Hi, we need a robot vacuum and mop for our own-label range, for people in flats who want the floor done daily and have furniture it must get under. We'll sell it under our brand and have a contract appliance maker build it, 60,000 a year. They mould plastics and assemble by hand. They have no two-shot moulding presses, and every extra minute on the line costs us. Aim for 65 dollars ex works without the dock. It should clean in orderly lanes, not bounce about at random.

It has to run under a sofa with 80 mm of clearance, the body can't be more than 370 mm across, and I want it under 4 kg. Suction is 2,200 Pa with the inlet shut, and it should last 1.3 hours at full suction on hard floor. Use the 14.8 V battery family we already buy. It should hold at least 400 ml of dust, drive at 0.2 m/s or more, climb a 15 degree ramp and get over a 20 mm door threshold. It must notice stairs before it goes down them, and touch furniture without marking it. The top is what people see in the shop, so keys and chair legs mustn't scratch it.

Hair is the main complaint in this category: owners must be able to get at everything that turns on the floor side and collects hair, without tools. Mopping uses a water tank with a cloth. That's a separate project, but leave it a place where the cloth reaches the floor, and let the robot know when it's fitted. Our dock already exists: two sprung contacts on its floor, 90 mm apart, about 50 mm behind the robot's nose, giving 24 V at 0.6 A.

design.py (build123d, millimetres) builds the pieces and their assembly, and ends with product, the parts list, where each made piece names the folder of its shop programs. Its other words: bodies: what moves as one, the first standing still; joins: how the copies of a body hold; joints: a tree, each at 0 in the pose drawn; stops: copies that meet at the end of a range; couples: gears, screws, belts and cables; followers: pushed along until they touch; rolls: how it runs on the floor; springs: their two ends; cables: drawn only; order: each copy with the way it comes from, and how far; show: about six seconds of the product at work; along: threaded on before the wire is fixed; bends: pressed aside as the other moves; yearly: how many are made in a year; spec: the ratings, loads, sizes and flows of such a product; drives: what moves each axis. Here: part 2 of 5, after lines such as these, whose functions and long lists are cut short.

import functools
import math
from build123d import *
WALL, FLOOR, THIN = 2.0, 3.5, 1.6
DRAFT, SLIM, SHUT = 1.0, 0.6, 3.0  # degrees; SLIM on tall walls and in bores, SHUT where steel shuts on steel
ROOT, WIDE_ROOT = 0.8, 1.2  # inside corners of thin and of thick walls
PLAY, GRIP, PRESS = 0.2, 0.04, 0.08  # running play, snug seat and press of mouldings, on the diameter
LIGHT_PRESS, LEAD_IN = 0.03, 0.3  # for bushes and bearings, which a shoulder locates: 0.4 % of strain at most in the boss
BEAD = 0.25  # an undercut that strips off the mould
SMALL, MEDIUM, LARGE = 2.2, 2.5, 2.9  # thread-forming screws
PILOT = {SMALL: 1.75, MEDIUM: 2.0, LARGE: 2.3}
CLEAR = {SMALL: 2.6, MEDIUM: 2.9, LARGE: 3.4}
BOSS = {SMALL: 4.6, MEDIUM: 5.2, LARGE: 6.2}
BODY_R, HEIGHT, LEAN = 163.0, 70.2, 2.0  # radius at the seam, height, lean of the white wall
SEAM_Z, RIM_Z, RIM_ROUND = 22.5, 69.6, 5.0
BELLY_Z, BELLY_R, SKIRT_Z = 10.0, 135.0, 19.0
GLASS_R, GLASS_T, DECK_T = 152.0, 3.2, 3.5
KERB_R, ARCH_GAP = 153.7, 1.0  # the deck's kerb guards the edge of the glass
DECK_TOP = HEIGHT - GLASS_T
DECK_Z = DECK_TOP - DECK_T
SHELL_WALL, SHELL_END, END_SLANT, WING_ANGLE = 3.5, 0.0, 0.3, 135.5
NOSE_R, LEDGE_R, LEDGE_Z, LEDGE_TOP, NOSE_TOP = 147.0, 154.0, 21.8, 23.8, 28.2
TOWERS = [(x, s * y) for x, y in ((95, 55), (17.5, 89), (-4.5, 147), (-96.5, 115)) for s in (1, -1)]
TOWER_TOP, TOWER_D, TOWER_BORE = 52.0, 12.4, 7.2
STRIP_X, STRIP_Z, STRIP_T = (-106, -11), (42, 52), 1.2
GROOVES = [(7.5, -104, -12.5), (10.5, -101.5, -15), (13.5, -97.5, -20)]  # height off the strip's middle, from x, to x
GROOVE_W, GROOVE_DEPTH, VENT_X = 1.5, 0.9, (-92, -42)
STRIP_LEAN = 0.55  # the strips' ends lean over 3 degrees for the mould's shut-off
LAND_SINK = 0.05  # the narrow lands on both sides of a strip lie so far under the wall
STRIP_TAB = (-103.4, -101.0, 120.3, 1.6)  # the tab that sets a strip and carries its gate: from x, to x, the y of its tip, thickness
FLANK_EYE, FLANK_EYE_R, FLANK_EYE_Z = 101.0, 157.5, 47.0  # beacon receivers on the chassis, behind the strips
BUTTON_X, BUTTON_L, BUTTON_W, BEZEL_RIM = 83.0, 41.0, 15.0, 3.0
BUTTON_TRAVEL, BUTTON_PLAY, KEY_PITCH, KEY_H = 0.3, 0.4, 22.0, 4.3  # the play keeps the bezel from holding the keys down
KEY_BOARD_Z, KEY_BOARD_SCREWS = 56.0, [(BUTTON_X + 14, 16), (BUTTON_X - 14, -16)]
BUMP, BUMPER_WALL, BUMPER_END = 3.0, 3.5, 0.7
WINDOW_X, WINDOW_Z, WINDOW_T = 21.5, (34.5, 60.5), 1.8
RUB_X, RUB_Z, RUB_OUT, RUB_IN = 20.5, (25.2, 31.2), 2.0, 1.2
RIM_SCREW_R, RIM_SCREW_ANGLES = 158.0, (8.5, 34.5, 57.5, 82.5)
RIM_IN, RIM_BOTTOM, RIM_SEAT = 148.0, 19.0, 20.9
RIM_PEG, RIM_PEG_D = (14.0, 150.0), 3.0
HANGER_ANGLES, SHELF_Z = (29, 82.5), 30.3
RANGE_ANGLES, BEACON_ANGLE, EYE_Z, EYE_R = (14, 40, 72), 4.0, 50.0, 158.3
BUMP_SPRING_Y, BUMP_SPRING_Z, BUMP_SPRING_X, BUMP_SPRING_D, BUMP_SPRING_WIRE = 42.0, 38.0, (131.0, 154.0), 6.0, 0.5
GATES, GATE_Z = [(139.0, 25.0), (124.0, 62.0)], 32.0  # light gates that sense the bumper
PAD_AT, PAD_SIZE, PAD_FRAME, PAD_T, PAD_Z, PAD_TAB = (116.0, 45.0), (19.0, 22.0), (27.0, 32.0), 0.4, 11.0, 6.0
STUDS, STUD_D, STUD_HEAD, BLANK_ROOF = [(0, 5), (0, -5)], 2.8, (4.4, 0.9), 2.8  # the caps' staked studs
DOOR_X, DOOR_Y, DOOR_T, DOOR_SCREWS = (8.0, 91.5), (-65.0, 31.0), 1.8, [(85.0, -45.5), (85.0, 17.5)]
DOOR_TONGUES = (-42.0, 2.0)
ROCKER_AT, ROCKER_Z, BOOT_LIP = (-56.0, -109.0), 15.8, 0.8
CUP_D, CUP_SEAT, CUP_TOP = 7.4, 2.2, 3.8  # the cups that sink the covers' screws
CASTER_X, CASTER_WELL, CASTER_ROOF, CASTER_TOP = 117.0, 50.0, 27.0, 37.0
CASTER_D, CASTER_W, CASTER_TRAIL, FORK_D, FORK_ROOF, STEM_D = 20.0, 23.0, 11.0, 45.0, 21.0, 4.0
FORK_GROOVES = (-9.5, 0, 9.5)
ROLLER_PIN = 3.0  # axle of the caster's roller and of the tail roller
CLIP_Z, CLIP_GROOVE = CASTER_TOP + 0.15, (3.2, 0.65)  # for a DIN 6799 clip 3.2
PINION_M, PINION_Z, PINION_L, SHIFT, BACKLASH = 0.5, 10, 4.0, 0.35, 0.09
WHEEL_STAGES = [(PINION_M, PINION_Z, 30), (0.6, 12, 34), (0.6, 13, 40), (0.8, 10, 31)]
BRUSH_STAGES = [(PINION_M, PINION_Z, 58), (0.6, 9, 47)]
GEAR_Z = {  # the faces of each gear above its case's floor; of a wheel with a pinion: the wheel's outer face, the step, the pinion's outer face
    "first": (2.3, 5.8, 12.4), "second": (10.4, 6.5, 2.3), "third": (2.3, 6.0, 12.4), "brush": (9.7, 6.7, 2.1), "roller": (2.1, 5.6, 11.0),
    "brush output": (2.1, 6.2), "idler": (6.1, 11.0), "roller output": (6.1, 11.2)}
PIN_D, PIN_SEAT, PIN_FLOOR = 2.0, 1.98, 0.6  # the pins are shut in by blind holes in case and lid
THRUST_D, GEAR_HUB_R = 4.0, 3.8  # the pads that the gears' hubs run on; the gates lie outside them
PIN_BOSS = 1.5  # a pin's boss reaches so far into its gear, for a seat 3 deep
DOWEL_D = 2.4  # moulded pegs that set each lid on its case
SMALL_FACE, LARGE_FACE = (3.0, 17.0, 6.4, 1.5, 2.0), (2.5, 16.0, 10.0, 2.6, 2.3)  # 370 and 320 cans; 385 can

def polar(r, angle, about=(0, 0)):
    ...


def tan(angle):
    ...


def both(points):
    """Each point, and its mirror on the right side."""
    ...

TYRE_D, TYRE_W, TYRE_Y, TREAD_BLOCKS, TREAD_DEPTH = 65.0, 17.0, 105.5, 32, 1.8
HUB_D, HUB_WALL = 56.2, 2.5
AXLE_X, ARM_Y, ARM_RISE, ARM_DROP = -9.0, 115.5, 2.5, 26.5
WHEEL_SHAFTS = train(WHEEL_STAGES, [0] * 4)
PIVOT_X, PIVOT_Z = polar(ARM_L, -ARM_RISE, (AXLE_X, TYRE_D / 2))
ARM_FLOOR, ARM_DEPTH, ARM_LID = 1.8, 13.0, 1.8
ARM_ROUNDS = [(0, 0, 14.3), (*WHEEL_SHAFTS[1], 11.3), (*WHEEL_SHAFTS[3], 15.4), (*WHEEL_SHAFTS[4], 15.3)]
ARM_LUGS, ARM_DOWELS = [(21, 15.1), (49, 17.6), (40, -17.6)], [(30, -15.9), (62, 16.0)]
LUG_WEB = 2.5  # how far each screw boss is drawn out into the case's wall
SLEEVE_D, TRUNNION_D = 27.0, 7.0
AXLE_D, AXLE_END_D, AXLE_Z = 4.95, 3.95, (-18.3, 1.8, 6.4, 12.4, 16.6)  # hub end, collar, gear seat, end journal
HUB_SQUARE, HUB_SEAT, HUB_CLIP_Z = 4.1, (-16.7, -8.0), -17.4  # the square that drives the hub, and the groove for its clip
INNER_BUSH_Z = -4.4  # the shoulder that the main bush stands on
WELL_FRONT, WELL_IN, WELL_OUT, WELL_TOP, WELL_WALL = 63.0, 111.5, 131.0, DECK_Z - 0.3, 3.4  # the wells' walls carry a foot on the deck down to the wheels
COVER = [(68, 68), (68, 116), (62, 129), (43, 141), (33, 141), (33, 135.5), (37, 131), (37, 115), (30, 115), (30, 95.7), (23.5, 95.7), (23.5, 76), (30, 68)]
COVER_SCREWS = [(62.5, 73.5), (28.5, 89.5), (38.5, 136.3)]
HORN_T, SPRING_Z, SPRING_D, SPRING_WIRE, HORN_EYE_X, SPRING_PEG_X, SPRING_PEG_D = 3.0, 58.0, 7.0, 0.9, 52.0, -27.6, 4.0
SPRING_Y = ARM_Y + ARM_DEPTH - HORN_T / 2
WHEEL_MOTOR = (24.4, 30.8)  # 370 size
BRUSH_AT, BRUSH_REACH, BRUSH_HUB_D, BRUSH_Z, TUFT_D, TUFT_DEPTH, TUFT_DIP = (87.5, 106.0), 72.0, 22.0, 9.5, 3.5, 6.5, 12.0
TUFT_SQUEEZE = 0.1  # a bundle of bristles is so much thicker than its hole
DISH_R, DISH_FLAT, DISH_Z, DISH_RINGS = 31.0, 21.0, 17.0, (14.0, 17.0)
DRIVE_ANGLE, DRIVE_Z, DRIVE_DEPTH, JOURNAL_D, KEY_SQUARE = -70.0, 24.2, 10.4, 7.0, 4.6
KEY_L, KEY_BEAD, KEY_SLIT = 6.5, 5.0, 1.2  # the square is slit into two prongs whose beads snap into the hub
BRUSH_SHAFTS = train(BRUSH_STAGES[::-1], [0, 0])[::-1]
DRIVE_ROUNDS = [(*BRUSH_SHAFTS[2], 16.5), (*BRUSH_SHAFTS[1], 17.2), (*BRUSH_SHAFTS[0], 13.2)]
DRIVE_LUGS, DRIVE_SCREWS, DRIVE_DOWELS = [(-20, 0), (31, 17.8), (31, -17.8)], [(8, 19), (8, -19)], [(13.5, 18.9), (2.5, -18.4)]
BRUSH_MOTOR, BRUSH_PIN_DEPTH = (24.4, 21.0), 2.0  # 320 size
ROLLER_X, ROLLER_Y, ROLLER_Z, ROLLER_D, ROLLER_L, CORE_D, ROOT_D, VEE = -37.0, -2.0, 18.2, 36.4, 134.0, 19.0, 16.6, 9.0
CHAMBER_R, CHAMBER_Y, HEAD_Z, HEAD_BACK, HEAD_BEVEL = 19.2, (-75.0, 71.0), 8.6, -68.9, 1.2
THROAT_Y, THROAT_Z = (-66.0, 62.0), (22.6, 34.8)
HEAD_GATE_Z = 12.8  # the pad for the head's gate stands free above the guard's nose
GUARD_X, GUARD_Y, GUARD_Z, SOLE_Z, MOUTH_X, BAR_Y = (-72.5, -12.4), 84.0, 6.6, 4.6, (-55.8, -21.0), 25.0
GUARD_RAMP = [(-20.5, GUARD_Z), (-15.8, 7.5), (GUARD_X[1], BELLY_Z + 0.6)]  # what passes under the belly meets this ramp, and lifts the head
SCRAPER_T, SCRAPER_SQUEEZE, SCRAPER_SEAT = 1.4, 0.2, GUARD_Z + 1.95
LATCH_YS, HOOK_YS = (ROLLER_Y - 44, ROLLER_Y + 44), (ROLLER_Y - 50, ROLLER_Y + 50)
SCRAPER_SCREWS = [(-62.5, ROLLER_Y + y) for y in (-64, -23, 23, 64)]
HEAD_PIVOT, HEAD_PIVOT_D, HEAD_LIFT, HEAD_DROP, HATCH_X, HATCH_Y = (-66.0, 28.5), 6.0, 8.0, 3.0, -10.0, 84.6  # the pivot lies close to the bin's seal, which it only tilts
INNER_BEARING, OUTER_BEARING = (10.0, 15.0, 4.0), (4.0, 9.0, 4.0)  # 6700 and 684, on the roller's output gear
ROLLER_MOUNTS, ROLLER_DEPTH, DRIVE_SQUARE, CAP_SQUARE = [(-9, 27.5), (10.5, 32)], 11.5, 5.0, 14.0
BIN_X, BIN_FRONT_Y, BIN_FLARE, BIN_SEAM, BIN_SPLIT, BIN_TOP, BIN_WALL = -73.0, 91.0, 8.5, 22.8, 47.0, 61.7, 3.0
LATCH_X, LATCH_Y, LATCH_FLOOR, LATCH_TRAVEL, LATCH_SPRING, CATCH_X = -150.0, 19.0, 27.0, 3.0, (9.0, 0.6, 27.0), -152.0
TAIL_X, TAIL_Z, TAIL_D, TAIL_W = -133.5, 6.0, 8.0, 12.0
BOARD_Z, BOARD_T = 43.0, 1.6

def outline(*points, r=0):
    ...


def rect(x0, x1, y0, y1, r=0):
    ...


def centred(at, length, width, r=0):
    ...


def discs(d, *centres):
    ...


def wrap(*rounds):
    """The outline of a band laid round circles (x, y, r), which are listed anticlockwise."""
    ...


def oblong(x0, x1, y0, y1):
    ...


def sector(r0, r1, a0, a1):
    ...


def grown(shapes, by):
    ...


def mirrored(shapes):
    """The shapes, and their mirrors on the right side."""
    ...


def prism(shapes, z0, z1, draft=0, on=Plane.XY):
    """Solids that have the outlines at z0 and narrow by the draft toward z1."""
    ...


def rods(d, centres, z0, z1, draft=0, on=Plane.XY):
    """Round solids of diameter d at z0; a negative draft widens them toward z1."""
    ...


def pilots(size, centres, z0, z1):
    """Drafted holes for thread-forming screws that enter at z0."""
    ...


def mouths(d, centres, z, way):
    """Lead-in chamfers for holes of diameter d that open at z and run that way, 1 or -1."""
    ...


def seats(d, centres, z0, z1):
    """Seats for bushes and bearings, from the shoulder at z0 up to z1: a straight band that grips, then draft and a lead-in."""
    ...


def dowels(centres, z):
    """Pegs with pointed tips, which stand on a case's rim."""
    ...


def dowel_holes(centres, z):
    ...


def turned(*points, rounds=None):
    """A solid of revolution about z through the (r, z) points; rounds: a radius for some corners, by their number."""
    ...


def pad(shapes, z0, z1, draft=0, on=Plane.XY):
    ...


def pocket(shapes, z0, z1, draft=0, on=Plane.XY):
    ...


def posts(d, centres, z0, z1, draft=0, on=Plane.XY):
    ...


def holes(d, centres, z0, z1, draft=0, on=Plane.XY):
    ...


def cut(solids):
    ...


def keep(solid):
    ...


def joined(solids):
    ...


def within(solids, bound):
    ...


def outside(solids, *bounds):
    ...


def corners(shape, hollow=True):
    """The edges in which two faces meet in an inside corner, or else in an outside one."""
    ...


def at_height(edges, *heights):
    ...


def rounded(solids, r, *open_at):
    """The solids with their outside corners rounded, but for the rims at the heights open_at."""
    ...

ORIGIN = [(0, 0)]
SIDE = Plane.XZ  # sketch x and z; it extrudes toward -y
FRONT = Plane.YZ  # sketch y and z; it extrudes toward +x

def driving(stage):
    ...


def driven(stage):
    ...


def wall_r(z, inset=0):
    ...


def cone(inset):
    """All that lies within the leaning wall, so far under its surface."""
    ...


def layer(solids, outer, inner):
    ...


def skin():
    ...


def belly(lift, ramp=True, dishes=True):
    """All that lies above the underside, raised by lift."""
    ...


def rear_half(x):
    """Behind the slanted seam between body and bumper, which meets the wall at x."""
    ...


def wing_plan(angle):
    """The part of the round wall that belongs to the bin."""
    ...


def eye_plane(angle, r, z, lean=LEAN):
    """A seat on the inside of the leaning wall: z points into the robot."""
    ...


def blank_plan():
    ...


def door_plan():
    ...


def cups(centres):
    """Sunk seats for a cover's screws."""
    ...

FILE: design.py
def make_battery_door():
    with BuildPart() as part:
        pad(door_plan(), BELLY_Z, BELLY_Z + DOOR_T)
        cups(DOOR_SCREWS)
        for y in DOOR_TONGUES:
            x, z = DOOR_X[0], BELLY_Z + FLOOR + 0.1
            pad(outline((x, BELLY_Z + 1), (x + 1.9, BELLY_Z + 1), (x + 1.8, z + 1.3), (x - 1.6, z + 1.3), (x - 1.6, z), (x, z)), -y - 5, -y + 5, on=SIDE)
        pocket(rect(12, 66, -61, 27, 2), BELLY_Z, BELLY_Z + 0.3)  # recess for the rating label
    return part.part


def arm_stop_x(z):
    """Where the dropped arm's lower edge passes the height z."""
    (xa, _, ra), (xb, _, rb) = ARM_ROUNDS[1:3]
    slope = ARM_DROP - ARM_RISE + math.degrees(math.asin((rb - ra) / (xb - xa)))
    x0, z0 = polar(ra, slope - 90, polar(xa, 180 + ARM_DROP - ARM_RISE, (PIVOT_X, PIVOT_Z)))
    return x0 + (z - z0) / tan(slope)


def make_left_wheel_cover():
    stop_z = 14.0
    with BuildPart() as part:
        add(outside(within(prism(outline(*COVER), 5, 30), belly(0)), belly(WALL)))
        # tongues that close the arm's two bearings, and the stop that the arm drops onto, with the bed that ties them together
        tongues = prism(rect(PIVOT_X - SLEEVE_D / 2, PIVOT_X + SLEEVE_D / 2, WELL_IN - WELL_WALL, WELL_IN), BELLY_Z, PIVOT_Z - 6, SLIM)
        tongues += prism(rect(PIVOT_X - TRUNNION_D / 2, PIVOT_X + TRUNNION_D / 2, WELL_OUT, WELL_OUT + WELL_WALL), BELLY_Z, PIVOT_Z - 1.8, SLIM)
        tongues += prism(rect(arm_stop_x(stop_z), arm_stop_x(stop_z) + WALL, ARM_Y + 4, ARM_Y + ARM_DEPTH + ARM_LID), BELLY_Z, stop_z)
        tongues += prism(rect(arm_stop_x(stop_z) + 0.2, PIVOT_X + 11, WELL_IN - 1, WELL_OUT - 0.3), BELLY_Z, stop_z - 0.3)
        add(within(tongues, belly(1)))
        cut(rods(SLEEVE_D + 0.3, [(PIVOT_X, PIVOT_Z)], -WELL_IN - 1, -100, on=SIDE) + rods(TRUNNION_D + PLAY, [(PIVOT_X, PIVOT_Z)], -140, -WELL_OUT + 1, on=SIDE))
        cups(COVER_SCREWS)
    return part.part


def make_right_wheel_cover():
    with BuildPart() as part:
        add(mirror(make_left_wheel_cover(), about=Plane.XZ, mode=Mode.PRIVATE))
    return part.part


def make_blanking_cap(staked=True):
    head, high = STUD_HEAD
    with BuildPart() as part:
        pad(blank_plan(), 0, -WALL)
        if staked:
            add(rods(STUD_D, STUDS, 0, BLANK_ROOF) + rods(head, STUDS, BLANK_ROOF, BLANK_ROOF + high))
        else:
            posts(STUD_D, STUDS, 0, BLANK_ROOF + high * (head / STUD_D) ** 2, SLIM)
    return part.part


def pad_section(folded):
    """The section of a charging pad: face, legs, and the tabs that are folded over inside the chassis."""
    y, t, r, top, tab = PAD_SIZE[1] / 2, PAD_T, PAD_T, WALL + PAD_T, 3.0
    with BuildSketch() as sketch:
        if folded:
            Polygon((0, -t), (y, -t), (y, top), (y - tab, top), (y - tab, top - t), (y - t, top - t), (y - t, 0), (0, 0), align=None)
        else:
            top += tab - t - (2 - math.pi / 2) * (r + t / 2)
            Polygon((0, -t), (y, -t), (y, top), (y - t, top), (y - t, 0), (0, 0), align=None)
        for corner, radius in (((y, -t), r + t), ((y - t, 0), r), ((y, top), r + t), ((y - t, top - t), r))[:4 if folded else 2]:
            fillet(sketch.vertices().sort_by_distance((*corner, 0))[0], radius)
        mirror(about=Plane.YZ)
    return sketch.sketch


def make_charging_pad(folded=True):
    with BuildPart() as part:
        pad(centred((0, 0), PAD_SIZE[0], PAD_SIZE[1] - 4 * PAD_T - 0.4, 1.5), -PAD_T, 0)
        pad(pad_section(folded), -PAD_TAB / 2, PAD_TAB / 2, on=FRONT)
    return part.part


def make_switch_boot():
    with BuildPart() as part:
        pad(centred((0, 0), 19.6, 24.6, 3), BOOT_LIP + 0.15, -3.2)
        pocket(centred((0, 0), 13.6, 19.8), 2, 0)
        pad(centred((0, 0), 14, 20, 2.5), -3, -6.4, 3)
        pocket(centred((0, 0), 15 - PLAY, 21 - PLAY), 0, -2)
        pocket(centred((0, 0), 11.4, 17.6, 1), -2, -5.3, 3)
    return part.part


# ---------------------------------------------------------------- upper shell

def strip_plan(grow=0):
    x0, x1, z0, z1 = STRIP_X[0] - grow, STRIP_X[1] + grow, STRIP_Z[0] - grow, STRIP_Z[1] + grow
    return outline((x0, z0), (x1, z0), (x1 - STRIP_LEAN, z1), (x0 + STRIP_LEAN, z1), r=2 + grow)


def shell_room():
    top, inner = RIM_Z - SHELL_WALL, GLASS_R + SHELL_WALL
    return turned((0, 5), (wall_r(5, SHELL_WALL), 5), (wall_r(top, SHELL_WALL), top), (inner + 0.3, top), (inner, DECK_Z), (0, DECK_Z), rounds={2: RIM_ROUND - SHELL_WALL})


def bin_opening():
    return prism(wing_plan(WING_ANGLE - 0.15), SEAM_Z - 1, BIN_TOP + 0.4, SLIM)


def shell_front():
    """The room that the shell's wall leaves to the bumper."""
    x, back = SHELL_END - 0.55, (200 - KERB_R) * tan(DRAFT)
    return prism(outline((x, -KERB_R), (x - back, -200), (200, -200), (200, 200), (x - back, 200), (x, KERB_R)), HEIGHT, SEAM_Z - 1, SLIM)[0]


def grooves():
    return [(x0, x1, sum(STRIP_Z) / 2 + s * up) for up, x0, x1 in GROOVES for s in (1, -1)]


def flank_openings():
    """The exhaust slots on the left, and behind each strip an opening for the receiver and a slot for the strip's tab."""
    eye = centred((polar(wall_r(FLANK_EYE_Z, SHELL_WALL), FLANK_EYE)[0], FLANK_EYE_Z), 5, 5)
    slot = rect(STRIP_TAB[0] - PLAY, STRIP_TAB[1] + PLAY, STRIP_Z[1] - STRIP_TAB[3] - PLAY, STRIP_Z[1] + 0.1)
    (x0, x1), rib = VENT_X, sum(VENT_X) / 2
    return prism([rect(*xs, z - 0.7, z + 0.7) for _, _, z in grooves() for xs in ((x0, rib - 1), (rib + 1, x1))], -200, -100, on=SIDE) + mirrored(prism([eye, slot], 100, 200, on=SIDE))


def make_upper_shell():
    with BuildPart() as part:
        add(skin())
        cut(shell_room())
        holes(2 * GLASS_R + 0.8, ORIGIN, DECK_TOP, HEIGHT)
        cut(outside([shell_front()], rods(2 * KERB_R, ORIGIN, DECK_Z - 1, HEIGHT + 1, SLIM)[0]))
        cut(bin_opening())
        # flanks: the strips' recesses and six grooves each
        cut(layer(prism(strip_plan(0.1), -200, 200, on=SIDE), -1, STRIP_T))
        cut(layer(prism([oblong(x0, x1, z - GROOVE_W / 2, z + GROOVE_W / 2) for x0, x1, z in grooves()], -200, 200, on=SIDE), -1, GROOVE_DEPTH))
        _, x0, x1 = GROOVES[0]
        cut(layer(prism(centred(((x0 + x1) / 2, sum(STRIP_Z) / 2), x1 - x0 - 4, 2 * GROOVES[0][0]), -200, 200, on=SIDE), -1, LAND_SINK))
        cut(flank_openings())
        # under the deck: bosses, the catch for the bin's latch, guides over the bin, arches over the tyres, reliefs over the arms' horns
        posts(BOSS[LARGE], TOWERS, TOWER_TOP, DECK_Z + 0.5, -DRAFT)
        cut(pilots(LARGE, TOWERS, TOWER_TOP, DECK_Z))
        posts(BOSS[SMALL], KEY_BOARD_SCREWS, KEY_BOARD_Z + BOARD_T, DECK_Z + 0.5, -DRAFT)
        holes(PILOT[SMALL], KEY_BOARD_SCREWS, KEY_BOARD_Z, DECK_Z)
        pad([rect(CATCH_X - 2, CATCH_X, -12, 12), *mirrored(rect(-141, BIN_X - 4, 59, 60.8))], DECK_Z + 0.5, BIN_TOP + 0.4, SLIM)
        cut(mirrored(rods(TYRE_D + 2 * ARCH_GAP, [(AXLE_X, TYRE_D / 2)], TYRE_Y - TYRE_W / 2 - 1.5, TYRE_Y + TYRE_W / 2 + 1.5, on=SIDE)))
        pocket(mirrored(rect(PIVOT_X - 10, WELL_FRONT, SPRING_Y - 3, SPRING_Y + 3, 2)) + [rect(CATCH_X, CATCH_X + 6, -10, 10)], DECK_Z - 1, DECK_Z + 1.5)
        skirt = turned((NOSE_R + 0.3, 44), (NOSE_R + SHELL_WALL - 0.3, 44), (NOSE_R + SHELL_WALL, DECK_Z + 0.5), (NOSE_R, DECK_Z + 0.5))  # inner wall behind the bumper
        add([s for bound in prism(mirrored(outline((60, 8), (170, 8), (170, 200), polar(170, 57), polar(130, 57))), DECK_Z + 1, 43, SLIM) for s in within([skirt], bound)])
        fillet(at_height(corners(part.part), DECK_Z).filter_by(lambda edge: not edge.is_closed and edge.center().X > 0), WIDE_ROOT)
        chamfer(at_height(corners(part.part), DECK_Z).filter_by(lambda edge: edge.is_closed and edge.radius > BOSS[SMALL] / 2), ROOT)  # the bosses' roots
        pocket(button_plan(WALL + PLAY / 2), DECK_Z - 1, HEIGHT)
    return part.part


def button_plan(grow=0):
    return oblong(BUTTON_X - BUTTON_L / 2 - grow, BUTTON_X + BUTTON_L / 2 + grow, -BUTTON_W / 2 - grow, BUTTON_W / 2 + grow)


def make_top_plate():
    with BuildPart() as part:
        posts(2 * GLASS_R, ORIGIN, DECK_TOP, HEIGHT)
        chamfer(part.edges().sort_by(Axis.Z)[-1], 0.6)
        pocket(button_plan(WALL + 0.4), DECK_TOP, HEIGHT)
    return part.part


def make_left_flank_strip():
    with BuildPart() as part:
        add(layer(prism(strip_plan(), -200, 0, on=SIDE), 0, STRIP_T))
        x0, x1, tip, thick = STRIP_TAB
        add(within(prism(rect(x0, x1, tip, BODY_R), STRIP_Z[1], STRIP_Z[1] - thick, DRAFT), cone(STRIP_T / 2)))
    return part.part


def make_right_flank_strip():
    with BuildPart() as part:
        add(mirror(make_left_flank_strip(), about=Plane.XZ, mode=Mode.PRIVATE))
    return part.part


def make_bezel():
    with BuildPart() as part:
        pad(button_plan(BEZEL_RIM), HEIGHT, HEIGHT + 0.9, 35)
        pad(button_plan(WALL + 0.15), HEIGHT, DECK_TOP, DRAFT)
        pad(button_plan(WALL), DECK_TOP, DECK_Z + BUTTON_PLAY)
        pocket(button_plan(0.35), DECK_Z, HEIGHT + 1, DRAFT)
    return part.part


def key_places():
    return [(BUTTON_X + s * KEY_PITCH / 2, 0) for s in (1, -1)]


def make_button():
    with BuildPart() as part:
        pad(button_plan(0.15), DECK_Z, HEIGHT + 0.7, DRAFT)
        fillet(part.edges().group_by(Axis.Z)[-1], 0.7)
        pad(button_plan(1.6), DECK_Z, DECK_Z - 1.2)
        pocket(button_plan(-1.3), DECK_Z - 1.2, HEIGHT - 0.9, DRAFT)
        posts(2.8, key_places(), KEY_BOARD_Z + BOARD_T + KEY_H, HEIGHT - 0.5, -DRAFT)
        fillet(at_height(corners(part.part), HEIGHT - 0.9), ROOT)
    return part.part


# ---------------------------------------------------------------- bumper

def window_plan(grow=0):
    return oblong(WINDOW_X - grow, 220, WINDOW_Z[0] - grow, WINDOW_Z[1] + grow)


def rub_plan(grow=0):
    return oblong(RUB_X - grow, 220, RUB_Z[0] - grow, RUB_Z[1] + grow)


def rim_screws():
    return both([polar(RIM_SCREW_R, a) for a in RIM_SCREW_ANGLES])


def above_shelf():
    """Above the slightly sloping plane in which the bumper's bosses and hangers end."""
    return prism(outline((-40, SHELF_Z - 40 * tan(SLIM)), (200, SHELF_Z + 200 * tan(SLIM)), (200, 90), (-40, 90)), -200, 200, on=SIDE)[0]


def bumper_room():
    inner = KERB_R + 0.5
    return turned((0, 5), (wall_r(5, BUMPER_WALL), 5), (wall_r(64.5, BUMPER_WALL), 64.5), (inner + 1.5, 66.6), (inner, 67.2), (inner, 80), (0, 80))


def eye_angles():
    return [s * a for a in (BEACON_ANGLE, *RANGE_ANGLES) for s in (1, -1)]


def eye_openings():
    """The openings behind the window: straight ahead in the front, square to the side at the ends."""
    solids = []
    for a in eye_angles():
        x, y = polar(EYE_R + 0.8, a)
        if abs(a) < 45:
            solids += prism(centred((y, EYE_Z), 5 if abs(a) < 10 else 9, 6), x + 8, x - 6, DRAFT, on=FRONT)
        else:
            solids += prism(centred((x, EYE_Z), 10, 6), -y - math.copysign(6, y), -y + math.copysign(4, y), DRAFT, on=SIDE)
    return solids


def make_bumper():
    with BuildPart() as part:
        add(skin())
        cut(bumper_room())
        flats = [(a, 4.5 if abs(a) < 10 else 14) for a in eye_angles()]
        add(within([eye_plane(a, EYE_R, EYE_Z) * Solid.make_box(2 * half, 12, 1.2, Plane((-half, -6, -1.2))) for a, half in flats], cone(WINDOW_T)))
        # bosses for the rim's screws, and hangers that ride on the chassis's nose
        add(outside(rods(BOSS[SMALL] + 0.2, rim_screws(), SEAM_Z, 34, -DRAFT) + prism(mirrored([Rot(0, 0, a) * rect(NOSE_R - 5.5, 160, -3.5, 3.5) for a in HANGER_ANGLES]), NOSE_TOP + 0.1, 34), above_shelf()))
        holes(PILOT[SMALL], rim_screws(), SEAM_Z, SEAM_Z + 6.8)
        # seats of the springs, flags for the light gates
        face, springs = BUMP_SPRING_X[1] - BUMP, [(s * BUMP_SPRING_Y, BUMP_SPRING_Z) for s in (1, -1)]
        add(within(rods(BUMP_SPRING_D + 1.4, springs, face, 165, -DRAFT, on=FRONT), cone(WINDOW_T)))
        posts(BUMP_SPRING_D - 1.6, springs, face, face - 2.5, 8, on=FRONT)
        for x, y in both(GATES):
            add(within(prism(centred((y, GATE_Z + 7), 2.2, 6), 162, x - BUMP + 1.2, SLIM, on=FRONT), cone(WINDOW_T)))
        pocket(rect(-200, BUMPER_END, -200, 200), SEAM_Z, 80, -SLIM)
        # recesses for window and rub strip, and the sensors' openings
        cut(layer(prism(window_plan(0.1), -200, 200, on=SIDE), -1, WINDOW_T))
        cut(layer(prism(rub_plan(), -200, 200, on=SIDE), -1, RUB_IN))
        cut(eye_openings())
    return part.part


def make_window():
    with BuildPart() as part:
        add(layer(prism(window_plan(), -200, 200, on=SIDE), 0, WINDOW_T))
    return part.part


def make_rub_strip():
    (z0, z1), outer = RUB_Z, BODY_R + RUB_OUT
    with BuildPart() as part:
        add(turned((wall_r(z0, RUB_IN), z0), (outer, z0), (outer, z1), (wall_r(z1, RUB_IN), z1), rounds={1: 1.6, 2: 1.6}))
        keep(prism(rub_plan(), -200, 200, on=SIDE))
    return part.part


def make_left_bumper_rim():
    step, under = LEDGE_R + 0.7, LEDGE_Z - 0.2
    screws = rim_screws()[::2]
    with BuildPart() as part:
        add(turned((RIM_IN, RIM_BOTTOM), (BODY_R - 2.2, RIM_BOTTOM), (BODY_R - 0.4, RIM_BOTTOM + 1), (BODY_R - 0.3, SEAM_Z), (step, SEAM_Z), (step, under), (RIM_IN, under)))
        skid = turned((RIM_IN + 0.5, RIM_BOTTOM), (RIM_IN + 1.5, RIM_BOTTOM - 1), (step - 1.5, RIM_BOTTOM - 1), (step + 3, RIM_BOTTOM))
        add(within(prism([sector(140, 170, 12, 31), sector(140, 170, 38, 44)], 0, 30), skid))
        pocket(rear_half(BUMPER_END), SEAM_Z + 1, RIM_BOTTOM - 2)
        pocket([rect(-200, 200, -200, 0.15), rect(140, step + 0.7, -1, 15.5), sector(140, step + 1, 66, 80.3)], SEAM_Z + 1, RIM_BOTTOM - 2)
        posts(RIM_PEG_D, [RIM_PEG], under, LEDGE_TOP + 0.7)
        cut(rods(4.8, screws, RIM_BOTTOM - 2, RIM_SEAT) + rods(CLEAR[SMALL], screws, RIM_BOTTOM, SEAM_Z))
    return part.part


def make_right_bumper_rim():
    with BuildPart() as part:
        add(mirror(make_left_bumper_rim(), about=Plane.XZ, mode=Mode.PRIVATE))
    return part.part


# ---------------------------------------------------------------- gears and gear cases

def make_pinion(shaft_d):
    with BuildPart() as part:
        pad(driving(WHEEL_STAGES[0]), 0, PINION_L)
        holes(shaft_d, ORIGIN, 0, PINION_L)
    return part.part


def web(stage, hub_r, z0, z1):
    """Cores a wheel out between its hub and its rim, from the face at z0 to z1."""
    rim_r = stage[0] * (stage[2] / 2 - 1.25 - SHIFT) - 1.6
    if rim_r - hub_r > 1.6:
        cut(outside(rods(2 * rim_r, ORIGIN, z0, z1, 3), *rods(2 * hub_r, ORIGIN, z0, z1, -3)))


def compound_gear(wheel, pinion, heights, hub_to=None, boss=PIN_BOSS):
    """A wheel and a pinion in one, which run on a steel pin."""
    face, step, end = heights
    with BuildPart() as part:
        pad(driven(wheel), face, step)
        pad(driving(pinion), end, step)
        web(wheel, GEAR_HUB_R, face, step + math.copysign(1.7, face - step))
        if hub_to:
            posts(2 * GEAR_HUB_R - 0.2, ORIGIN, face, hub_to)
        foot = min(heights) + boss
        cut(rods(PIN_D + PLAY, ORIGIN, -1, 20) + mouths(PIN_D + PLAY, ORIGIN, foot, 1) + rods(THRUST_D + 0.5, ORIGIN, foot, 0, -DRAFT))
    return part.part


def make_wheel_gear_1():
    return compound_gear(*WHEEL_STAGES[0:2], GEAR_Z["first"])


def make_wheel_gear_2():
    return compound_gear(*WHEEL_STAGES[1:3], GEAR_Z["second"], GEAR_Z["third"][2])


def make_wheel_gear_3():
    return compound_gear(*WHEEL_STAGES[2:4], GEAR_Z["third"])


def make_wheel_output_gear():
    z0, z1 = AXLE_Z[2:4]
    with BuildPart() as part:
        pad(driven(WHEEL_STAGES[3]), z0, z1)
        web(WHEEL_STAGES[3], 5.2, z1, z0 + 2.2)
        cut(rods(AXLE_D - PRESS, ORIGIN, z0, z1) + mouths(AXLE_D - PRESS, ORIGIN, z0, 1))
    return part.part


def motor_holes(at, face=SMALL_FACE, angle=90):
    return [polar(s * face[1] / 2, angle, at) for s in (1, -1)]


def motor_seat(at, z0, z1, face=SMALL_FACE, angle=90):
    """The holes for a motor's boss and its two screws."""
    return rods(face[2] + PLAY, [at], z0, z1) + rods(face[0] + 0.4, motor_holes(at, face, angle), z0, z1)


def arm_plane(side):
    x, z = polar(1, 180 - ARM_RISE)
    return Plane((PIVOT_X, side * ARM_Y, PIVOT_Z), x_dir=(x, 0, z), z_dir=(0, side, 0))


def on_arm(x, z):
    """A point of the raised arm's side view, in the arm's own coordinates."""
    return tuple(arm_plane(1).to_local_coords(Vector(x, ARM_Y, z)))[:2]


def arm_plan(grow=0):
    pivot, first, third, axle = [(x, y, r + grow) for x, y, r in ARM_ROUNDS]
    return [*discs(2 * pivot[2]), wrap(first, third), wrap(third, axle)]


def horn_face():
    """Where the horn meets the well's front wall."""
    return WELL_FRONT + (SPRING_Z - 7 - BELLY_Z) * tan(SLIM)

def make_left_arm_case():
    pins, axle = WHEEL_SHAFTS[1:4], WHEEL_SHAFTS[4:]
    nose, eye, boss_r = horn_face() - 3, on_arm(HORN_EYE_X, SPRING_Z), BOSS[SMALL] / 2 + 0.1
    with BuildPart() as part:
        pad(arm_plan(), ARM_DEPTH, 0, DRAFT)
        pad(wrap((0, 0, 9), (*eye, 3.5), (*on_arm(nose, SPRING_Z), 3), (*on_arm(nose, SPRING_Z - 7), 3)), ARM_DEPTH, ARM_DEPTH - HORN_T)  # spring horn
        posts(11.6, axle, 0, INNER_BUSH_Z - 0.9, DRAFT)
        fillet(at_height(corners(part.part), 0, ARM_DEPTH - HORN_T), ROOT)
        pad([wrap((x, y, boss_r), (x, y - math.copysign(LUG_WEB, y), boss_r)) for x, y in ARM_LUGS], ARM_DEPTH, ARM_DEPTH - 7, DRAFT)  # screw bosses
        add(rods(DOWEL_D + 2, ARM_DOWELS, ARM_DEPTH, ARM_DEPTH - WALL, DRAFT) + dowels(ARM_DOWELS, ARM_DEPTH))
        # a block as wide as the case is the up stop, and meets the drop switch's lever when the arm hangs
        block = [on_arm(nose + 1.5, SPRING_Z - below) for below in (4, 7)]
        pad([wrap((*block[0], 1.5), (*block[1], 1.5)), wrap((*block[1], 1.1), (*on_arm(PIVOT_X + 7, PIVOT_Z + 11), 1.1))], ARM_DEPTH - HORN_T, 0, SLIM)
        posts(2 * ARM_ROUNDS[0][2] - 0.5, ORIGIN, 0, WELL_IN - ARM_Y + 0.3, DRAFT)
        posts(SLEEVE_D, ORIGIN, WELL_IN - ARM_Y + 0.3, WELL_IN - ARM_Y - 2.6)
        motor_room, *gear_rooms = prism(arm_plan(-THIN - 0.1), ARM_DEPTH, ARM_FLOOR, DRAFT)
        cut(rounded([motor_room, joined(gear_rooms)], ROOT, ARM_DEPTH))
        posts(THRUST_D, pins, ARM_FLOOR + 0.3 + PIN_BOSS, ARM_FLOOR, -DRAFT)
        cut(rounded(rods(WHEEL_MOTOR[0] + 0.1, ORIGIN, 0, -8, -DRAFT), ROOT, -8))  # the can's chamfer clears the round
        cut(motor_seat((0, 0), -1, 3) + rods(PIN_SEAT, pins, PIN_FLOOR, 5) + mouths(PIN_SEAT, pins, ARM_FLOOR + 0.3 + PIN_BOSS, -1))
        cut(seats(8 - LIGHT_PRESS, axle, INNER_BUSH_Z, ARM_FLOOR) + rods(AXLE_D + 0.6, axle, -8, 0))
        cut(pilots(SMALL, ARM_LUGS, ARM_DEPTH, ARM_DEPTH - 7) + rods(2.6, [eye], 0, ARM_DEPTH))
    return part.part


def make_left_arm_lid():
    pins, axle, top = WHEEL_SHAFTS[1:4], WHEEL_SHAFTS[4:], ARM_DEPTH + ARM_LID
    with BuildPart() as part:
        pad(arm_plan() + discs(BOSS[SMALL] + 0.8, *ARM_LUGS) + discs(DOWEL_D + 2.4, *ARM_DOWELS), ARM_DEPTH, top)
        posts(THRUST_D, pins, ARM_DEPTH, ARM_DEPTH - 0.4)
        posts(PIN_D + 3, pins, top, top + 0.5)
        posts(10.6, axle, top, AXLE_Z[4] + 1.5, DRAFT)
        posts(TRUNNION_D + 4, ORIGIN, top, WELL_OUT - ARM_Y - 0.1)
        posts(TRUNNION_D, ORIGIN, WELL_OUT - ARM_Y - 0.1, WELL_OUT - ARM_Y + 2.8)
        holes(TRUNNION_D - 3.4, ORIGIN, WELL_OUT - ARM_Y + 2.8, top, DRAFT)
        cut(rods(PIN_D + 0.15, pins, 12, top - 0.1) + rods(7 - LIGHT_PRESS, axle, 12, AXLE_Z[4]) + rods(5, axle, 12, AXLE_Z[4] + 0.4) + rods(CLEAR[SMALL], ARM_LUGS, 12, 20))
        cut(mouths(PIN_D + 0.15, pins, ARM_DEPTH - 0.4, 1) + mouths(7 - LIGHT_PRESS, axle, ARM_DEPTH, 1) + dowel_holes(ARM_DOWELS, ARM_DEPTH))
    return part.part


def make_right_arm_case():
    with BuildPart() as part:
        add(mirror(make_left_arm_case(), about=Plane.XZ, mode=Mode.PRIVATE))
    return part.part


def make_right_arm_lid():
    with BuildPart() as part:
        add(mirror(make_left_arm_lid(), about=Plane.XZ, mode=Mode.PRIVATE))
    return part.part


def axle_profile():
    r, collar, end, tip = AXLE_D / 2, 3.3, AXLE_END_D / 2, HUB_SQUARE / 2 - 0.05
    z0, z1, z2, z3, z4 = AXLE_Z
    hub_end = [(0, z0), (tip - LEAD_IN, z0), (tip, z0 + LEAD_IN), (tip, HUB_SEAT[0]), (r, HUB_SEAT[0] + 0.8)]
    return [*hub_end, (r, z1), (collar, z1), (collar, z2), (r, z2), (r, z3 - 0.5), (end, z3), (end, z4 - LEAD_IN), (end - LEAD_IN, z4), (0, z4)]


def make_wheel_axle():
    with BuildPart() as part:
        with BuildSketch(Plane.XZ):
            Polygon(*axle_profile(), align=None)
            add(rect(CLIP_GROOVE[0] / 2, AXLE_D, HUB_CLIP_Z, HUB_CLIP_Z + CLIP_GROOVE[1]), mode=Mode.SUBTRACT)
        revolve(axis=Axis.Z)
        pocket([Rot(0, 0, 90 * k) * rect(HUB_SQUARE / 2, AXLE_D, -AXLE_D, AXLE_D) for k in range(4)], *HUB_SEAT)
    return part.part


def tyre_z():
    return (TYRE_Y - ARM_Y + TYRE_W / 2, TYRE_Y - ARM_Y - TYRE_W / 2)


def hub_seat(d):
    """The rim that the tyre is moulded over, with six keys."""
    keys = [Rot(0, 0, 60 * k) * rect(d / 2 - 1.5, d / 2 + 0.9, -1.1, 1.1) for k in range(6)]
    return rods(d, ORIGIN, *tyre_z(), SLIM) + prism(keys, *tyre_z(), SLIM)


def make_wheel_hub():
    outer, inner = tyre_z()
    with BuildPart() as part:
        add(hub_seat(HUB_D))
        holes(HUB_D - 2 * HUB_WALL, ORIGIN, outer, inner + HUB_WALL, DRAFT)
        posts(9.6, ORIGIN, INNER_BUSH_Z - 1.4, inner + 1, -DRAFT)
        posts(22, ORIGIN, inner + 1, HUB_SEAT[0] + 2.2, 30)
        # six spokes, stepped down round the gear case's boss
        pad([Rot(0, 0, 60 * k + 30) * rect(4, HUB_D / 2 - 1.5, -0.8, 0.8) for k in range(6)], inner + 1, -4, SLIM)
        holes(15, ORIGIN, outer, INNER_BUSH_Z - 1.4, DRAFT)
        fillet([edge for edge in corners(part.part) if (at := edge @ 0.5).Z < INNER_BUSH_Z - 2 and math.hypot(at.X, at.Y) < HUB_D / 2 - 1], ROOT)
        # a square socket behind a round guide, and a dish for the clip
        for end in HUB_SEAT:
            pocket(centred((0, 0), HUB_SQUARE + GRIP, HUB_SQUARE + GRIP, 1), sum(HUB_SEAT) / 2, end, -SLIM)
        cut(rods(AXLE_D + 0.25, ORIGIN, HUB_SEAT[1], -4, -DRAFT) + mouths(AXLE_D + 0.3, ORIGIN, INNER_BUSH_Z - 1.4, -1) + rods(17.5, ORIGIN, inner, HUB_SEAT[0], DRAFT))
    return part.part


def make_tyre():
    outer, inner = tyre_z()
    middle, pitch, root, tip = (outer + inner) / 2, 360 / TREAD_BLOCKS, TYRE_D / 2 - TREAD_DEPTH, TYRE_D / 2
    with BuildPart() as part:
        for row, face in enumerate((outer, inner)):
            blocks = [polar(r, pitch * (k + row / 2 + f)) for k in range(TREAD_BLOCKS) for r, f in ((root, -0.41), (tip, -0.33), (tip, 0.33), (root, 0.41))]
            pad(outline(*blocks), middle, face, SLIM)
        cut(hub_seat(HUB_D))
    return part.part


def spring_ends():
    """From peg to horn; the hooks that go round them are left off"""
    return (SPRING_PEG_X + SPRING_PEG_D / 2 + 0.1, HORN_EYE_X - 5.2)


def coil(outer, wire, length):
    with BuildPart() as part:
        posts(outer, ORIGIN, 0, length)
        holes(outer - 2 * wire, ORIGIN, 0, length)
    return part.part


def make_wheel_spring():
    return coil(SPRING_D, SPRING_WIRE, spring_ends()[1] - spring_ends()[0])


def make_bumper_spring():
    return coil(BUMP_SPRING_D, BUMP_SPRING_WIRE, BUMP_SPRING_X[1] - BUMP_SPRING_X[0])


def make_latch_spring():
    return coil(*LATCH_SPRING)


# ---------------------------------------------------------------- caster

def caster_axle_at():
    return (-CASTER_TRAIL, CASTER_D / 2)


def snap_seat(x, z, d):
    """A seat that opens downward, and whose lips hold a pin of diameter d."""
    return [*discs(d, (x, z)), outline((x - d * 0.44, z), (x + d * 0.44, z), (x + d * 0.44, z - d * 0.6), (x + d, z - d * 1.6), (x - d, z - d * 1.6), (x - d * 0.44, z - d * 0.6))]


def fork_pocket():
    return prism(rect(-FORK_D, 5, -CASTER_W / 2 - 0.8, CASTER_W / 2 + 0.8, 3), 5, FORK_ROOF, DRAFT)


def make_caster_fork():
    top, r, cheek = CASTER_ROOF - 1.5, FORK_D / 2, CASTER_W / 2 + 0.8
    x, z = caster_axle_at()
    with BuildPart() as part:
        add(turned((0, 7.5), (r - 0.4, 7.5), (r, top), (0, top), rounds={1: 11}))
        grooved = prism([rect(2, r, y - 0.5, y + 0.5) for y in FORK_GROOVES], 7, 16, DRAFT)
        cut(outside(grooved, turned((0, 7.9), (r - 0.8, 7.9), (r - 0.4, top), (0, top), rounds={1: 10.6})))
        room = turned((0, 7.5 + WALL), (r - 0.4 - WALL, 7.5 + WALL), (r - WALL, top + 1), (0, top + 1), rounds={1: 9})
        cut(outside([room], *prism(grown(rect(-FORK_D, 5, -cheek, cheek, 3), WALL), 5, FORK_ROOF + WALL, DRAFT)))
        pad(mirrored(rect(x - 3.8, x + 3.8, cheek - 0.5, cheek + 3.6)), z + 4.5, z - 3, DRAFT)
        posts(STEM_D + 2 * WALL, ORIGIN, CASTER_ROOF - 0.1, FORK_ROOF + 1, -DRAFT)
        cut(fork_pocket())
        pocket(snap_seat(x, z, ROLLER_PIN), -cheek - 2.1, cheek + 2.1, on=SIDE)
        holes(STEM_D - 0.08, ORIGIN, FORK_ROOF - 1, CASTER_ROOF)
    return part.part


def small_roller(d, width, crown):
    waist = (ROLLER_PIN + PLAY) / 2
    mouth = waist + width / 2 * tan(0.7)
    with BuildPart() as part:
        with BuildSketch(Plane.XZ):
            with BuildLine():
                ThreePointArc((d / 2 - crown, -width / 2), (d / 2, 0), (d / 2 - crown, width / 2))
                Polyline((d / 2 - crown, width / 2), (mouth, width / 2), (waist, 0), (mouth, -width / 2), (d / 2 - crown, -width / 2))
            make_face()
        revolve(axis=Axis.Z)
        if d > 12:
            for s in (1, -1):
                cut(outside(rods(d - 2 * crown - 3.2, ORIGIN, s * width / 2, s, DRAFT), *rods(ROLLER_PIN + 3.6, ORIGIN, s * width / 2, s, -DRAFT)))
    return part.part


def make_caster_roller():
    return small_roller(CASTER_D, CASTER_W, 2.2)


def make_tail_roller():
    return small_roller(TAIL_D, TAIL_W, 0.7)


def stem_profile():
    r, top = STEM_D / 2, CASTER_TOP + 2.4
    return [(0, FORK_ROOF - 1.3), (3.2, FORK_ROOF - 1.3), (3.2, FORK_ROOF), (r, FORK_ROOF), (r, top - 0.4), (r - 0.4, top), (0, top)]


def make_caster_stem():
    with BuildPart() as part:
        with BuildSketch(Plane.XZ):
            Polygon(*stem_profile(), align=None)
            add(rect(CLIP_GROOVE[0] / 2, STEM_D, CLIP_Z, CLIP_Z + CLIP_GROOVE[1]), mode=Mode.SUBTRACT)
        revolve(axis=Axis.Z)
    return part.part


# ---------------------------------------------------------------- side brushes

def drive_plan(grow=0):
    output, middle, motor = [(x, y, r + grow) for x, y, r in DRIVE_ROUNDS]
    return [wrap(output, middle), wrap(middle, motor)]


def drive_ears():
    return [wrap((*lug, 3.2), (lug[0] * 0.8, lug[1] * 0.6, 5)) for lug in DRIVE_LUGS] + [wrap((*screw, 2.7), (*dowel, 2.4)) for screw, dowel in zip(DRIVE_SCREWS, DRIVE_DOWELS)]


def make_brush_case():
    with BuildPart() as part:
        pad(drive_plan(), DRIVE_DEPTH, 0, DRAFT)
        fillet(at_height(part.edges(), 0), ROOT + THIN)
        pad(drive_ears(), DRIVE_DEPTH, DRIVE_DEPTH - THIN)
        add(rods(BOSS[SMALL] + 0.2, DRIVE_SCREWS, DRIVE_DEPTH, DRIVE_DEPTH - 6.5, DRAFT) + dowels(DRIVE_DOWELS, DRIVE_DEPTH))
        posts(JOURNAL_D + 4, ORIGIN, 0, DISH_Z - 1 - DRIVE_Z, DRAFT)
        pocket(drive_plan(-THIN), DRIVE_DEPTH, THIN, DRAFT)
        fillet(at_height(corners(part.part), 0, THIN), ROOT)
        add(rods(THRUST_D, BRUSH_SHAFTS[1:2], -BRUSH_PIN_DEPTH - 0.9, THIN + 0.3) + rods(JOURNAL_D + 3, ORIGIN, THIN, THIN + 0.5))
        cut(rods(JOURNAL_D + PLAY, ORIGIN, 3, -10, -SLIM) + rods(PIN_SEAT, BRUSH_SHAFTS[1:2], -BRUSH_PIN_DEPTH, 3) + rods(CLEAR[MEDIUM], DRIVE_LUGS, 0, DRIVE_DEPTH))
        cut(mouths(PIN_SEAT, BRUSH_SHAFTS[1:2], THIN + 0.3, -1) + mouths(JOURNAL_D + PLAY, ORIGIN, THIN + 0.5, -1) + pilots(SMALL, DRIVE_SCREWS, DRIVE_DEPTH, DRIVE_DEPTH - 5.6))
    return part.part


def make_brush_lid():
    motor = BRUSH_SHAFTS[0]
    with BuildPart() as part:
        pad(drive_plan() + drive_ears(), DRIVE_DEPTH, DRIVE_DEPTH + THIN)
        posts(THRUST_D, BRUSH_SHAFTS[1:2], DRIVE_DEPTH + THIN + 0.7, DRIVE_DEPTH - 0.3)
        cut(motor_seat(motor, 9, 14) + rods(CLEAR[MEDIUM], DRIVE_LUGS, 9, 14) + rods(PIN_D + 0.15, BRUSH_SHAFTS[1:2], 9, DRIVE_DEPTH + THIN + 0.1) + rods(2.6, ORIGIN, 9, 14))
        cut(mouths(PIN_D + 0.15, BRUSH_SHAFTS[1:2], DRIVE_DEPTH - 0.3, 1) + mouths(2.6, ORIGIN, DRIVE_DEPTH, 1) + dowel_holes(DRIVE_DOWELS, DRIVE_DEPTH) + rods(CLEAR[SMALL], DRIVE_SCREWS, 9, 14))
    return part.part


def make_brush_gear():
    return compound_gear(*BRUSH_STAGES, GEAR_Z["brush"], DRIVE_DEPTH - 0.5, boss=0)


def key_bead(square, foot):
    """The bead round a square that is so wide at its foot: a steep ramp above, which holds, and a gentle lead-in below."""
    z, crest = foot - KEY_BEAD, centred((0, 0), *[square - 2 * KEY_BEAD * tan(SLIM) + 2 * BEAD] * 2)
    return joined(prism(crest, z + 0.2, z + 0.6, 45) + prism(crest, z - 0.2, z + 0.2) + prism(crest, z - 0.2, z - 1.1, 20))


def make_brush_output_gear():
    foot, (z0, z1) = DISH_Z - 1.4 - DRIVE_Z, GEAR_Z["brush output"]
    with BuildPart() as part:
        pad(driven(BRUSH_STAGES[1]), z0, z1)
        web(BRUSH_STAGES[1], 2.6, z1, z0 + 1.8)
        posts(3.6, ORIGIN, z1, DRIVE_DEPTH - 0.2, SLIM)
        posts(2.4, ORIGIN, DRIVE_DEPTH - 0.2, DRIVE_DEPTH + THIN)
        posts(JOURNAL_D, ORIGIN, z0, foot, SLIM)
        pad(centred((0, 0), KEY_SQUARE, KEY_SQUARE), foot, foot - KEY_L, SLIM)
        add(key_bead(KEY_SQUARE - 0.02, foot) & prism(centred((0, 0), 8, 3), foot, foot - KEY_L)[0])
        holes(2.6, ORIGIN, foot - KEY_L, 1.5, SLIM)
        pocket(centred((0, 0), KEY_SLIT, 8), foot - KEY_L, foot, SLIM)
    return part.part


def tuft_plane(k):
    """The mouth of a tuft's hole: z runs out along the bristles, x lies level."""
    x, y = polar(1, 120 * k)
    return Plane((18 * x, 18 * y, BRUSH_Z - 1.6), x_dir=(-y, x, 0), z_dir=(x, y, -tan(TUFT_DIP)))


def make_brush_hub(drilled=True):
    top, r = DISH_Z - 1.4, BRUSH_HUB_D / 2
    with BuildPart() as part:
        add(turned((0, 6), (r - 4, 6.3), (r - 0.1, 8), (r, BRUSH_Z + 1.5), (r - 0.1, top - 2), (0, top - 2), rounds={2: 1.5}))
        arms = [Rot(0, 0, 120 * k) * outline((8, -5), (13, -3.6), (18.6, -3.2), (18.6, 3.2), (13, 3.6), (8, 5)) for k in range(3)]
        add(within(prism(arms, BRUSH_Z + 1.5, 4, 3) + prism(arms, BRUSH_Z + 1.5, top, 3), turned((0, 9), (19, 5), (19, BRUSH_Z + 1.5), (16.3, BRUSH_Z + 1.5), (0, top - 1.2))))
        cut(outside(rods(BRUSH_HUB_D - 2 * THIN - 0.2, ORIGIN, top, 8.4, DRAFT), *rods(8.8, ORIGIN, top, 8.4, -DRAFT)))
        posts(8.8, ORIGIN, top, 8.4, -DRAFT)
        pocket(centred((0, 0), KEY_SQUARE - GRIP, KEY_SQUARE - GRIP), top, top - KEY_L - 0.8, SLIM)
        cut(key_bead(KEY_SQUARE - GRIP, top))
        if drilled:
            cut([rod for k in range(3) for rod in rods(TUFT_D, ORIGIN, 3, -TUFT_DEPTH, on=tuft_plane(k))])
    return part.part


def make_tuft():
    """Nylon bristles: round where they are planted, fanned out and bent along the floor at the tip; the anchor wire that they are folded round is left out"""
    seat, root = tuft_plane(0), (TUFT_D + TUFT_SQUEEZE) / 2
    with BuildPart() as part:
        for r, z, wide, thick in ((27, 5.9, 5.2, 2.8), (42, 3.3, 6.2, 2.4), (58, 1.6, 7.4, 2.0), (BRUSH_REACH, 0.9, 8.5, 1.7)):
            if r == 27:
                with BuildSketch(Plane.XY.offset(1.5)):
                    Circle(root)
            with BuildSketch(Plane(seat.to_local_coords(Vector(r, 0, z)), x_dir=(1, 0, 0), z_dir=(0, 0, 1))):
                Ellipse(wide / 2, thick / 2)
        loft()
        Cylinder(root, 1.5, align=(Align.CENTER, Align.CENTER, Align.MIN))
        Cylinder(root, TUFT_DEPTH - 0.1, align=(Align.CENTER, Align.CENTER, Align.MAX))
    return part.part


# ---------------------------------------------------------------- cleaning head

def chamber_section(grow):
    """The roller's room, seen from the side: round in front, square behind."""
    r, low = CHAMBER_R + grow, HEAD_Z - (0 if grow else 1)
    back = HEAD_BACK if grow else ROLLER_X - r
    lean = (ROLLER_Z + r - low) * tan(DRAFT)
    with BuildSketch() as sketch:
        Polygon((back, low), (ROLLER_X + r + 0.2, low), (ROLLER_X + r + 0.2 - lean, ROLLER_Z + r), (back + (0 if grow else lean), ROLLER_Z + r), align=None)
        fillet(sketch.vertices().sort_by_distance((ROLLER_X + r, ROLLER_Z + r, 0))[0], r - 1)
    return sketch.sketch


def head_hollows():
    y0, y1 = CHAMBER_Y
    chamber = within(prism(chamber_section(0), -80, 80, on=SIDE), prism(rect(-80, 0, y0 - 0.2, y1 + 0.2), HEAD_Z - 1, 50, SLIM)[0])
    rear = prism(rect(HEAD_BACK + WALL, ROLLER_X - CHAMBER_R - WALL, y0, y1), HEAD_Z - 1, THROAT_Z[0] - WALL, DRAFT)
    ends = prism([rect(HEAD_BACK + WALL, ROLLER_X - CHAMBER_R - WALL, *ys) for ys in ((y0, THROAT_Y[0] - WALL), (THROAT_Y[1] + WALL, y1))], HEAD_Z - 1, ROLLER_Z + CHAMBER_R, DRAFT)
    notch = prism(rect(ROLLER_X - CHAMBER_R - WALL - 0.5, ROLLER_X - CHAMBER_R + 1, y0 + 0.1, y1 - 0.1), HEAD_Z - 1, HEAD_Z + SCRAPER_T)  # the scraper passes under the chamber's wall
    return rounded([*chamber, joined(rear + ends)], WALL / 2, HEAD_Z - 1) + notch


def throat():
    return prism(rect(*THROAT_Y, *THROAT_Z, r=2), HEAD_BACK - 1, ROLLER_X - CHAMBER_R + 0.7, DRAFT, on=FRONT)


def latch_windows():
    return prism([rect(y - 7, y + 7, HEAD_Z + 5, HEAD_Z + 8.6) for y in LATCH_YS], HEAD_BACK - 1, HEAD_BACK + WALL + 0.5, on=FRONT)


def make_head():
    y0, y1 = CHAMBER_Y
    front = ROLLER_X + CHAMBER_R + WALL
    with BuildPart() as part:
        pad(chamber_section(WALL), -y1 - WALL, -y0 + WALL, on=SIDE)
        pocket(outline((front + 0.2 - HEAD_BEVEL - 0.5, HEAD_Z - 0.5), (front + 1, HEAD_Z - 0.5), (front + 1, HEAD_Z + HEAD_BEVEL + 0.8)), -80, 80, on=SIDE)  # room for the guard's nose
        # ears for the gear case, trunnions, ledges for the guard's hooks, pad for the gate
        pad([wrap((ROLLER_X + x, ROLLER_Z + z, 3.4), (ROLLER_X + x, ROLLER_Z + 15, 4)) for x, z in ROLLER_MOUNTS], -y0 + WALL, -y0 - 0.7, on=SIDE)
        for s, wall in ((1, y1 + WALL), (-1, -y0 + WALL)):
            add(rods(9, [(HEAD_PIVOT[0] + 1.25, HEAD_PIVOT[1])], -s * (wall - 0.6), -s * (HATCH_Y - 0.35), DRAFT, on=SIDE) + rods(HEAD_PIVOT_D, [HEAD_PIVOT], -s * (HATCH_Y - 0.35), -s * (HATCH_Y + 2.9), on=SIDE))
            holes(3, [HEAD_PIVOT], -s * (HATCH_Y + 2.9), -s * wall, DRAFT, on=SIDE)
        pad([rect(front - 1.5, front + 0.9, y - 7, y + 7) for y in HOOK_YS], HEAD_Z, HEAD_Z + WALL)
        pad(rect(front - 1.5, front + 0.9, ROLLER_Y - 4, ROLLER_Y + 4), HEAD_GATE_Z, HEAD_GATE_Z + WALL)
        cut(head_hollows() + throat() + latch_windows())
        holes(INNER_BEARING[0] + 3.5, [(ROLLER_X, ROLLER_Z)], -y0 - 2, -y0 + 4, on=SIDE)
        holes(CLEAR[SMALL], [(ROLLER_X + x, ROLLER_Z + z) for x, z in ROLLER_MOUNTS], -y0 - 2, -y0 + 4, on=SIDE)
        pocket(rect(ROLLER_X - CAP_SQUARE / 2 - 0.1, ROLLER_X + CAP_SQUARE / 2 + 0.1, 0, ROLLER_Z + CAP_SQUARE / 2 + 0.1), -y1 - 4, -y1 + 2, on=SIDE)
    return part.part


def guard_hooks():
    """Side views of the two rear latches and the two front hooks, with their places and widths."""
    back, front = HEAD_BACK - 0.05, ROLLER_X + CHAMBER_R + WALL + 0.95
    latch = outline((back - 1.6, HEAD_Z - 1), (back - 0.1, HEAD_Z - 1), (back, HEAD_Z + 5.05), (back + 0.85, HEAD_Z + 5.05), (back + 0.85, HEAD_Z + 5.8), (back - 0.2, HEAD_Z + 8.2), (back - 1.25, HEAD_Z + 8.2))
    hook = outline((front + 0.2, HEAD_Z + 1.5), (front + 1.25, HEAD_Z + 1.5), (front + 1.15, HEAD_Z + 4), (front + 0.1, HEAD_Z + 4), (front - 0.6, HEAD_Z + 2.7), (front - 0.6, HEAD_Z + 2.05), (front + 0.2, HEAD_Z + 2.05))
    return [(latch, y, 12) for y in LATCH_YS] + [(hook, y, 12) for y in HOOK_YS]


def guard_windows():
    """The windows under the barbs."""
    back, front = HEAD_BACK - 0.05, ROLLER_X + CHAMBER_R + WALL + 0.95
    return [rect(back - 0.12, back + 1.5, y - 13, y + 13) for y in LATCH_YS] + [rect(front - 2, front + 0.2, y - 7.3, y + 7.3) for y in HOOK_YS]


def latch_notches():
    return [rect(GUARD_X[0] - 1, HEAD_BACK + 1.45, y - 13, y + 13) for y in LATCH_YS]


def make_guard():
    (x0, x1), (y0, y1) = GUARD_X, CHAMBER_Y
    with BuildPart() as part:
        nose = ROLLER_X + CHAMBER_R + WALL + 0.35
        pad(outline((x0, GUARD_Z), *GUARD_RAMP, (x1 - 0.05, BELLY_Z + 2), (nose + 0.06, BELLY_Z + 2), (nose, HEAD_Z + HEAD_BEVEL), (nose - HEAD_BEVEL, HEAD_Z), (x0, HEAD_Z)), -GUARD_Y, GUARD_Y, on=SIDE)
        pocket(latch_notches() + guard_windows(), 0, BELLY_Z + 2)
        runner = outline((x0 + 1, GUARD_Z), (ROLLER_X - 7, SOLE_Z), (ROLLER_X + 10, SOLE_Z), GUARD_RAMP[0])  # lowest under the roller
        for a, b in ((-GUARD_Y + 0.3, y0 - 1), (y1 + 1.5, GUARD_Y - 0.3)):
            pad(runner, -a, -b, on=SIDE)
        pocket([rect(-52, -33, s * (GUARD_Y - 3.3) - 1.2, s * (GUARD_Y - 3.3) + 1.2, 0.5) for s in (1, -1)], SOLE_Z, SOLE_Z + 1.3)
        pocket(rect(*MOUTH_X, y0 + 0.5, y1 - 1, 0.4), 0, HEAD_Z)
        pocket(rect(ROLLER_X - 8, ROLLER_X + 14, -GUARD_Y, y0 - WALL + 0.1), HEAD_Z, GUARD_Z + 0.4)  # room for the gear case
        bar = outline((MOUTH_X[0] - 0.4, GUARD_Z), (MOUTH_X[0] + 7, 5), (MOUTH_X[1] - 4, 5), (MOUTH_X[1] + 0.4, GUARD_Z), (MOUTH_X[1] + 0.4, 7.6), (MOUTH_X[1] - 1, 7.6), (MOUTH_X[1] - 5, 6.8), (MOUTH_X[0] + 8, 6.8), (MOUTH_X[0] + 3, 7.6), (MOUTH_X[0] - 0.4, 7.6))
        for y in (ROLLER_Y - BAR_Y, ROLLER_Y + BAR_Y):
            pad(bar, -y - 0.7, -y + 0.7, on=SIDE)
        # the cradle that holds the roller's bearing cap up and in
        pad(rect(ROLLER_X - 6.8, ROLLER_X + 6.8, y1 - 0.5, y1 + 2.5), HEAD_Z, ROLLER_Z - CAP_SQUARE / 2 - 0.1, DRAFT)
        pad(rect(ROLLER_X - 6.8, ROLLER_X + 6.8, y1 + 3.2, y1 + 5.2), HEAD_Z, ROLLER_Z + 3, SLIM)
        for section, y, wide in guard_hooks():
            add(within(prism(section, -y - wide, -y + wide, on=SIDE), prism(rect(-80, 0, y - wide / 2, y + wide / 2), HEAD_Z - 1, 30, DRAFT)[0]))
        # each latch rocks on two thin straps when its tab, which lies flush in the sole, is pushed forward
        pad([rect(HEAD_BACK - 2.5, HEAD_BACK - 0.2, y - 16, y + 16) for y in LATCH_YS], HEAD_Z, HEAD_Z + 1)
        pad([rect(x0, HEAD_BACK - 0.2, y - 6.2, y + 6.2) for y in LATCH_YS], GUARD_Z, HEAD_Z)
        # cups sink the scraper's screws, and set how far its flange is squeezed
        posts(CUP_D - 0.2, SCRAPER_SCREWS, HEAD_Z, HEAD_Z + SCRAPER_T - SCRAPER_SQUEEZE)
        cut(rods(4.8, SCRAPER_SCREWS, 0, SCRAPER_SEAT) + rods(CLEAR[SMALL], SCRAPER_SCREWS, 0, HEAD_Z + 4))
    return part.part


def make_scraper():
    """Its flange lies on the guard, keyed round the cups; its lip hangs through the mouth."""
    x, (y0, y1), top = MOUTH_X[0] + 0.1, CHAMBER_Y, HEAD_Z + SCRAPER_T
    with BuildPart() as part:
        pad(outline((x - 9.3, top), (x - 9.3, HEAD_Z), (x, HEAD_Z), (x + 0.04, GUARD_Z), (x + 4.7, 0.4), (x + 5.5, 1.0), (x + 1.3, GUARD_Z + 0.3), (x + 1.2, top)), -y1 + 1.2, -y0 - 0.7, on=SIDE)
        holes(CUP_D, SCRAPER_SCREWS, HEAD_Z, top)
        pocket([rect(x - 0.1, x + 6, y - 0.9, y + 0.9) for y in (ROLLER_Y - BAR_Y, ROLLER_Y + BAR_Y)], 0, HEAD_Z - 0.8)
    return part.part
